**Background**

Inverted microscopes look at cells from below, through an opening in the stage. Laboratories need a loose round insert that closes this opening and carries a culture dish or slide. With immersion lenses the operator must also see the front lens and put oil on it. The maker is a precision instrument firm with machining, sheet-metal, moulding, casting, grinding and finishing at hand, in house or at regular suppliers.

**Goals**

- Give a clear view at least 22 mm across, centred on the optical axis.
- Carry a 35 mm dish, even when set down 4 mm off centre, and also 60 and 90 mm dishes and 76 x 26 mm slides. Nothing may stand proud under them.
- Let a dropper tip 3 mm across pass a centred 35 mm dish on the operator's side.
- Go in and out by hand, and turn in place to any direction at no more than 100 N mm.
- Stay put by its own weight: at least 100 g.

**Constraints**

- The stage opening is 110.0 mm across, with a shoulder 2 mm wide lying 2.0 mm below the stage surface. The specimen surface must be flush with the stage within 0.1 mm. Total side play is at most 0.3 mm.
- Objectives swing past underneath. Material may reach 0.5 mm below the specimen surface out to 24 mm from the axis; from there the limit rises evenly to 1.6 mm at 30 mm. Beyond that, the full depth to the shoulder is free.
- A specimen load of 10 N on a 35 mm dish leaves no lasting deformation.
- It meets immersion oil, water, 70% ethanol and dilute bleach as splashes and wipes, at 5 to 40 °C. It is not soaked or autoclaved.
- 2,000 a year.

# The design

**Thin where the lens swings, thick where the stage holds it**

Two demands pull apart. The shoulder lies 2.0 mm down, so the rim must be 2 mm thick to bring the specimen surface flush. Near the axis only 0.5 mm is allowed. I measure depths from the specimen face towards the objectives.

A flat 2 mm disc breaks the objective limit. A flat 0.4 mm disc lies 1.6 mm too low in the stage. One piece turned thin in the middle meets both limits, but leaves a web about 0.4 mm thick and 54 mm across. It would spring away from the tool, and brass sheet yields at a much lower stress than hard-rolled stainless strip.

The specimen load alone would not rule that out. A fingertip wiping beside the opening can press several times harder than a dish. So I use two pieces: a turned ring and a centre plate of hard-rolled strip.

**An opening that holds a dish and admits a dropper**

A 35 mm dish set 4 mm off centre has its near edge 13.5 mm from the axis, so a round opening must stay under 27 mm. The view needs 22 mm. I choose 25 mm, which leaves a 5 mm ledge under a centred dish.

Oiling needs a gap beyond the dish. A round hole giving 3 mm all round would be 41 mm across, and the dish would fall through. A slot on one side gives the gap and leaves the rest of the ledge. Its tip reaches 18.5 + 3.25 = 21.75 mm from the axis, 4.25 mm beyond the dish. The tip is 6.5 mm across, and the flanks open at 15 degrees a side towards the lens, to about 11 mm at the aperture. The dish bridges the slot on its flanks.

The insert is round and has no pin or latch, so the user can turn the slot to the front.

**The centre plate**

The plate is 316 stainless, which stands wiping with dilute bleach, in the hard-rolled temper with a yield near 800 MPa. It is 0.38 mm thick and lies 0.02 mm under the specimen face, so its underside is 0.40 mm down. Strip of 0.25 mm would clear the lenses further, but bending stress rises with the inverse square of thickness, here 2.3 times.

A centred dish loads the plate 9.5 mm inside its support at 27 mm radius. The moment is 10 N x 9.5 mm / (2π x 27 mm) = 0.56 N mm per mm, and 6 x 0.56 / 0.38² gives 23 MPa. With the dish 4 mm off centre, suppose a quarter of the circle takes everything at a 13.5 mm lever: that is still only about 130 MPa.

**The ring and its relief**

The ring's mass keeps the insert in place. Its volume is 12.9 cm³. In aluminium that is 35 g, or 45 g with the plate, which misses the 100 g. In C260 brass it is 110 g, and the whole insert is about 120 g. Stainless would also be heavy enough and need no plating, but it work-hardens and loads a thin ring more heavily in turning. Brass tarnishes under bleach, so the ring is nickel plated.

The bore is 54 mm. At its edge the ring needs 0.40 mm for the plate and 0.5 mm for a wall that is not a knife edge, so it reaches at most 0.90 mm down there. The limit at 27 mm radius is 1.05 mm. From there a cone of about 9 degrees runs out at 67.5 mm diameter. At 30 mm radius it is 1.39 mm down, against 1.6 mm allowed.

The rim is cut to 109.8 mm. Ten micrometres of nickel make it 109.82 and leave 0.18 mm of play. A 0.4 mm chamfer on the objective side leads it into the opening. Tilted for removal, even a rim at its upper limit of 109.9 mm measures √(109.9² + 2.07²) = 109.92 mm corner to corner, so it cannot wedge across the opening.

**Holding the plate without lifting it**

A 76 mm slide reaches past the plate onto the ring, so a proud plate would rock it. Screw heads have no room in 0.4 mm, and welding thin stainless to brass would warp it. Epoxy suits the joint, because the plate lies in a recess open to the specimen side and the specimen's weight presses it down, which leaves the epoxy only a slight prying load.

Epoxy under the whole lap would let the film set the plate's height. Instead the plate rests metal to metal on a flat seat 1 mm wide at the bore. Outside it a channel 7 mm wide deepens from nothing to 0.15 mm at the wall, and holds the epoxy.

The channel also takes the turning tool's 0.2 mm corner radius. On a flat recess floor that radius would lift even a centred plate by nearly 0.03 mm, which is more than the 0.02 mm it is sunk.

The recess is 70 mm across and the plate 69.8 mm. On a 63.8 mm plate, a 60 mm dish more than 2 mm off centre would rest one side on the ring and tilt by up to 0.05 mm. Set 4 mm off, like the 35 mm one, it reaches 34 mm from the axis, so the plate must go further out than that. It must also stop short of 36.2 mm, where the nearest corner of a slide 4 mm off centre comes down, so that slides keep all four corners on the ring.

The 0.2 mm of play centres the plate within about 0.15 mm, the cut's scatter included, and epoxy fills the seam.

**Making 2,000 a year**

The ring starts as a laser-cut annular blank of brass sheet, with stock on both faces and a spare margin outside. It is stress-relieved first, since rolled sheet can dish when its skins are cut away unequally. The first turning cuts the specimen face, recess, channel and seat in one chucking, so the seat's depth does not depend on re-clamping. The second cuts the objective side, cone and bore. Milling then removes the margin that the jaws held and finishes the rim. Plating comes last.

The plate is laser-cut from strip at stock thickness; this volume does not justify a blanking die. The recess play absorbs the scatter of the cut. Electropolishing removes the burr, which would otherwise lift the plate or scratch a slide.

Only sheet, strip and epoxy are bought. There is no hardware.

**Assembly**

1. Abrade and degrease the channel and the plate's hidden lap.
2. Lay the ring recess up, and put epoxy in the channel at the wall.
3. Drop the plate in. The slot may point any way, since the ring is round.
4. Stand a flat weight on the plate to hold it on its seat. Wipe the seam flush while wet, and cure.
5. Check the step at the seam, and try the rim in a ring gauge.

**Check against the brief**

- **View, 22 mm:** met. The 25 mm opening can sit about 0.3 mm off axis at worst, which leaves 24.4 mm.
- **35 mm dish, 4 mm off centre:** met, with 1 mm of ledge left at the near edge, or 0.7 mm with the opening off axis.
- **Other dishes and slides, nothing proud:** met, with the plate 0 to 0.05 mm under the face; each insert is checked. A 60 mm dish set 4 mm off centre reaches 34 mm from the axis and rests wholly on the plate, whose edge is 34.6 mm out at worst. A 90 mm dish and the corners of a slide rest on the ring, even 4 mm off centre.
- **Dropper, 3 mm:** met for the gap, at 4.25 mm, or 3.95 mm with the opening off axis. The slant needed to reach each lens is to be tested. A 60 or 90 mm dish covers the slot, so oil goes on first.
- **By hand:** met. Pushing one side up from below takes about 1.2 x 54 / (54 + 44) = 0.66 N.
- **Turning, 100 N mm:** to be tested. At a friction of 0.25, weight and 4 N of fingertips give 0.25 x 5.2 x 54 = 70 N mm, and about 84 to break away. Those fingertips can drive only 0.5 x 4 x 44.3 = 89 N mm, so the margin is slim.
- **Mass, 100 g:** met, about 120 g.
- **Flush within 0.1 mm:** met. The plated ring is 2.02 mm thick, held within 0.05, so its face is at most 0.07 mm proud of the stage and the plate's at most 0.08 mm low.
- **Side play, 0.3 mm:** met. A plated rim of 109.75 to 109.9 mm leaves 0.10 to 0.25 mm.
- **Objective limit:** met unloaded, with 0.43 mm at worst out to 24 mm and 1.39 mm at 30 mm. The plate's sag under 10 N, estimated at 0.03 mm for a centred dish, is to be tested. Off centre it is larger, and must be worked out against the 0.07 mm left before release.
- **Load, 10 N:** met for the metal. The plate sees about 130 MPa off centre; even tripled for the slot's notch effect, that is 390 MPa against a yield near 800. The same moment, 10 x 13.5 / 42 = 3.2 N mm per mm, gives the ring 6 x 3.2 / 0.66² = 44 MPa at the seat's outer edge, where even the softest C260 yields at about 75 MPa. The bond is to be tested.
- **Fluids and temperature:** to be tested on plated, bonded samples. Over 20 °C the recess grows only about 0.003 mm in radius more than the plate.
- **2,000 a year:** met by these processes without dedicated dies, at about 8 a working day.

The weak spot is the edge of the keyhole. A fingertip there is estimated to use 0.6 of the plate's yield near 30 N, and sooner at the slot's corners. Thicker strip would help but takes room from the lenses, so the centre must be supported when it is wiped. Plating and glue also rule out soaking and the autoclave.

design.py (build123d, millimetres) builds the pieces and their assembly, and ends with product, the parts list, where each made piece names the folder of its shop programs. Its other words: bodies: what moves as one, the first standing still; joins: how the copies of a body hold; order: each copy with the way it comes from, and how far; part_of: the larger machine; yearly: how many are made in a year; spec: the ratings, loads, sizes and flows of such a product.

FILE: design.py
"""Round stage insert for an inverted microscope. It lies on its specimen face (z = 0), with the objective side up."""
from math import cos, radians, sin, tan

from build123d import *


# Ring
OPENING_D = 110  # the microscope maker's round stage opening
RIM_PLAY = 0.2  # comes off the rim; 0.18 is left over the nickel
RING_D = OPENING_D - RIM_PLAY
RING_T = 2
RIM_CHAMFER = 0.4  # leads the rim into the opening
EDGE_BREAK = 0.2  # rim of the specimen face
CONE_D = 67.5  # relief for the objectives
BORE_D = 54
BORE_LAND = 0.5  # wall between the plate's seat and the cone
LIP_R = 0.2  # where the cone meets the bore

# Centre plate and its recess
PLATE_T = 0.38  # hard-rolled stock strip
PLATE_SINK = 0.02  # under the specimen face, so that the strip's scatter doesn't lift a slide
PLATE_PLAY = 0.2  # comes off the plate; the recess centres it, and epoxy fills the seam
SEAT_W = 1  # flat land at the bore: it sets the plate's height and tilt, and dams the epoxy
GLUE_LAP = 7  # channel from the seat out to the wall of the recess; a 60 mm dish 4 mm off centre stays on the plate
GLUE_T = 0.15  # depth of the channel at that wall; it runs out at the seat
RECESS_R = 0.2  # corner of the recess, sunk in the channel
SEAT_D = BORE_D + 2 * SEAT_W
SEAT_Z = PLATE_SINK + PLATE_T
RECESS_D = SEAT_D + 2 * GLUE_LAP
CHANNEL_Z = SEAT_Z + GLUE_T
LIP_Z = SEAT_Z + BORE_LAND
PLATE_D = RECESS_D - PLATE_PLAY

# Keyhole
APERTURE_D = 25
SLOT_L = 18.5  # centre of the aperture to centre of the tip
SLOT_TIP_D = 6.5
SLOT_FLANK = 15  # degrees a side
SLOT_ROOT_R = 1
SLOT_AIM = -8  # degrees from +x


def rim_at(part, d, z):
    """The circular edge of that diameter at that height."""
    circles = part.edges().filter_by(GeomType.CIRCLE)
    return min(circles, key=lambda e: abs(e.radius - d / 2) + abs(e.arc_center.Z - z))


def make_ring():
    with BuildPart() as ring:
        with BuildSketch():
            Circle(RING_D / 2)
            Circle(BORE_D / 2, mode=Mode.SUBTRACT)
        extrude(amount=RING_T)
        # Relief cone
        with BuildSketch(Plane.XZ):
            Polygon((BORE_D / 2, LIP_Z), (CONE_D / 2, RING_T), (BORE_D / 2, RING_T), align=None)
        revolve(axis=Axis.Z, mode=Mode.SUBTRACT)
        # Recess for the centre plate
        with BuildSketch():
            Circle(RECESS_D / 2)
        extrude(amount=SEAT_Z, mode=Mode.SUBTRACT)
        # Glue channel round the seat
        with BuildSketch(Plane.XZ):
            Polygon((SEAT_D / 2, SEAT_Z), (RECESS_D / 2, SEAT_Z), (RECESS_D / 2, CHANNEL_Z), align=None)
        revolve(axis=Axis.Z, mode=Mode.SUBTRACT)
        fillet(rim_at(ring, RECESS_D, CHANNEL_Z), RECESS_R)
        fillet(rim_at(ring, BORE_D, LIP_Z), LIP_R)
        chamfer(rim_at(ring, RING_D, RING_T), RIM_CHAMFER)
        chamfer(rim_at(ring, RING_D, 0), EDGE_BREAK)
    return ring.part


def keyhole():
    """The aperture, with the oiling slot along +x."""
    flank, tip_r = radians(SLOT_FLANK), SLOT_TIP_D / 2
    x, y = SLOT_L + tip_r * sin(flank), tip_r * cos(flank)  # where a flank meets the tip
    root = y + x * tan(flank)
    with BuildSketch() as hole:
        with BuildLine():
            Polyline((x, y), (0, root), (0, -root), (x, -y))
            ThreePointArc((x, -y), (SLOT_L + tip_r, 0), (x, y))
        make_face()
        Circle(APERTURE_D / 2)
        fillet(hole.vertices().filter_by_position(Axis.X, 0, APERTURE_D / 2), SLOT_ROOT_R)
    return hole.sketch


def make_centre_plate():
    hole = keyhole()
    with BuildPart() as plate:
        with BuildSketch():
            Circle(PLATE_D / 2)
            add(hole, mode=Mode.SUBTRACT)
        extrude(amount=PLATE_T)
    return plate.part


if __name__ == "__main__":
    assembly = Compound(children=[
        Location() * make_ring(),  # Ring-1
        Location((0, 0, PLATE_SINK), (0, 0, SLOT_AIM)) * make_centre_plate(),  # Centre plate-1
    ])

GRAMS = 120
WEIGHT = 1.2  # N
SPECIMEN_LOAD = 10  # N, on the specimen face
SEATING_GIVE = 0.005  # of the ring under a light press of 3 N
DISH_D = 35  # the smallest usual dish; it bridges the aperture
DISH_WEIGHT = 0.05  # N, with its medium
BAND_R = (CONE_D + RING_D) / 4  # the middle of the stiff band, where fingers press
SHOULDER_R = 54  # where the stage's shoulder bears
SHOULDER_FRICTION = 0.25
TURN_PRESS = 4  # N of two fingertips on the band: at a friction of 0.5 they drive up to 89 N mm
TURN_TORQUE = round(SHOULDER_FRICTION * (WEIGHT + TURN_PRESS) * SHOULDER_R)  # N mm; a fifth more to break away
TILT_PUSH = round(WEIGHT * SHOULDER_R / (SHOULDER_R + BAND_R), 2)  # N under the band; the far rim stays on the shoulder
RIM_GRIP = [RING_D / 2, 0, RING_T / 2]
DISH_FOOT = [-DISH_D / 2, 0, PLATE_SINK]

product = {
    "name": "Inverted microscope stage insert, 110 mm",
    "yearly": 2000,
    "part_of": "inverted microscope",
    "pieces": {
        "Ring": {"folder": "ring", "material": "brass C260", "finish": "bright nickel"},
        "Centre plate": {"folder": "centre_plate", "material": "stainless steel 316", "finish": "polished stainless steel"},  # 316 in the hard-rolled temper
    },
    "bodies": {"insert": ["Ring-1", "Centre plate-1"]},
    "joins": [["Centre plate-1", "Ring-1", "glue"]],
    # Channel and lap are abraded and degreased. With the recess up, a flat weight holds the plate on its seat
    # while the toughened epoxy cures; what rises through the seam fills it, and is wiped flush while wet
    "order": [{"put": ["Ring-1"]}, {"put": ["Centre plate-1"], "from": [0, 0, -1], "travel": 10}],
    "spec": {
        "size": [RING_D, RING_D, RING_T],
        "grams": GRAMS,
        "mates": [],  # the round opening is the microscope maker's own size; dishes and slides lie loose
        "wetted": [],  # the sample stays in its dish or on its slide
        "meets": ["water", "ethanol", "bleach", "immersion oil"],  # as splashes and wipes
        "range_c": [5, 40],
        "loads": [{"on": "Centre plate-1", "newtons": SPECIMEN_LOAD, "way": [0, 0, 1], "at": DISH_FOOT}],  # a dish spreads it round its foot
        "acts": [
            {"act": "lift", "mate": "bench", "from": 0, "to": 50, "grip": "Ring-1", "at": RIM_GRIP,
             "by": ["weight"], "curve": [[0, 0], [0.5, WEIGHT], [50, WEIGHT]], "source": "worked"},
            {"act": "lower into the stage, specimen face up", "mate": "round stage opening 110", "from": RING_T, "to": 0,
             "grip": "Ring-1", "at": RIM_GRIP, "hold": "stage",  # the fingers let go as the rim sinks
             "by": ["weight", "shoulder of the opening"],
             "curve": [[RING_T, -WEIGHT], [0.1, -WEIGHT], [0, 0]], "source": "worked"},
            {"act": "turn the slot to the front", "mate": "round stage opening 110", "from": 0, "to": 180,
             "grip": "Ring-1", "at": [BAND_R, 0, 0], "hold": "stage", "by": ["friction on the shoulder of the opening"],
             "curve": [[0, 0], [1, round(1.2 * TURN_TORQUE)], [3, TURN_TORQUE], [180, TURN_TORQUE]], "source": "worked"},
            {"act": "press to check the seating", "mate": "round stage opening 110", "from": 0, "to": SEATING_GIVE,
             "grip": "Ring-1", "at": [BAND_R, 0, 0], "hold": "stage", "by": ["shoulder of the opening"],
             "curve": [[0, 0], [SEATING_GIVE, 3]], "source": "worked"},
            {"act": "set a dish over the keyhole", "mate": "dish 35", "from": 20, "to": 0,
             "grip": "Centre plate-1", "at": DISH_FOOT, "hold": "stage",
             "by": ["weight of the dish"],
             "curve": [[20, -DISH_WEIGHT], [0.1, -DISH_WEIGHT], [0, 0]], "source": "worked"},
            {"act": "push one side up from below, tilting it about the far rim", "mate": "round stage opening 110", "from": 0, "to": 10,
             "grip": "Ring-1", "at": [BAND_R, 0, RING_T], "hold": "stage", "by": ["weight"],
             "curve": [[0, 0], [0.1, TILT_PUSH], [10, TILT_PUSH]], "source": "worked"},
            {"act": "take it out by the raised rim", "mate": "round stage opening 110", "from": 0, "to": 50,
             "grip": "Ring-1", "at": RIM_GRIP, "hold": "stage", "by": ["weight"],
             "curve": [[0, TILT_PUSH], [0.5, WEIGHT], [50, WEIGHT]], "source": "worked"},
        ],
    },
}
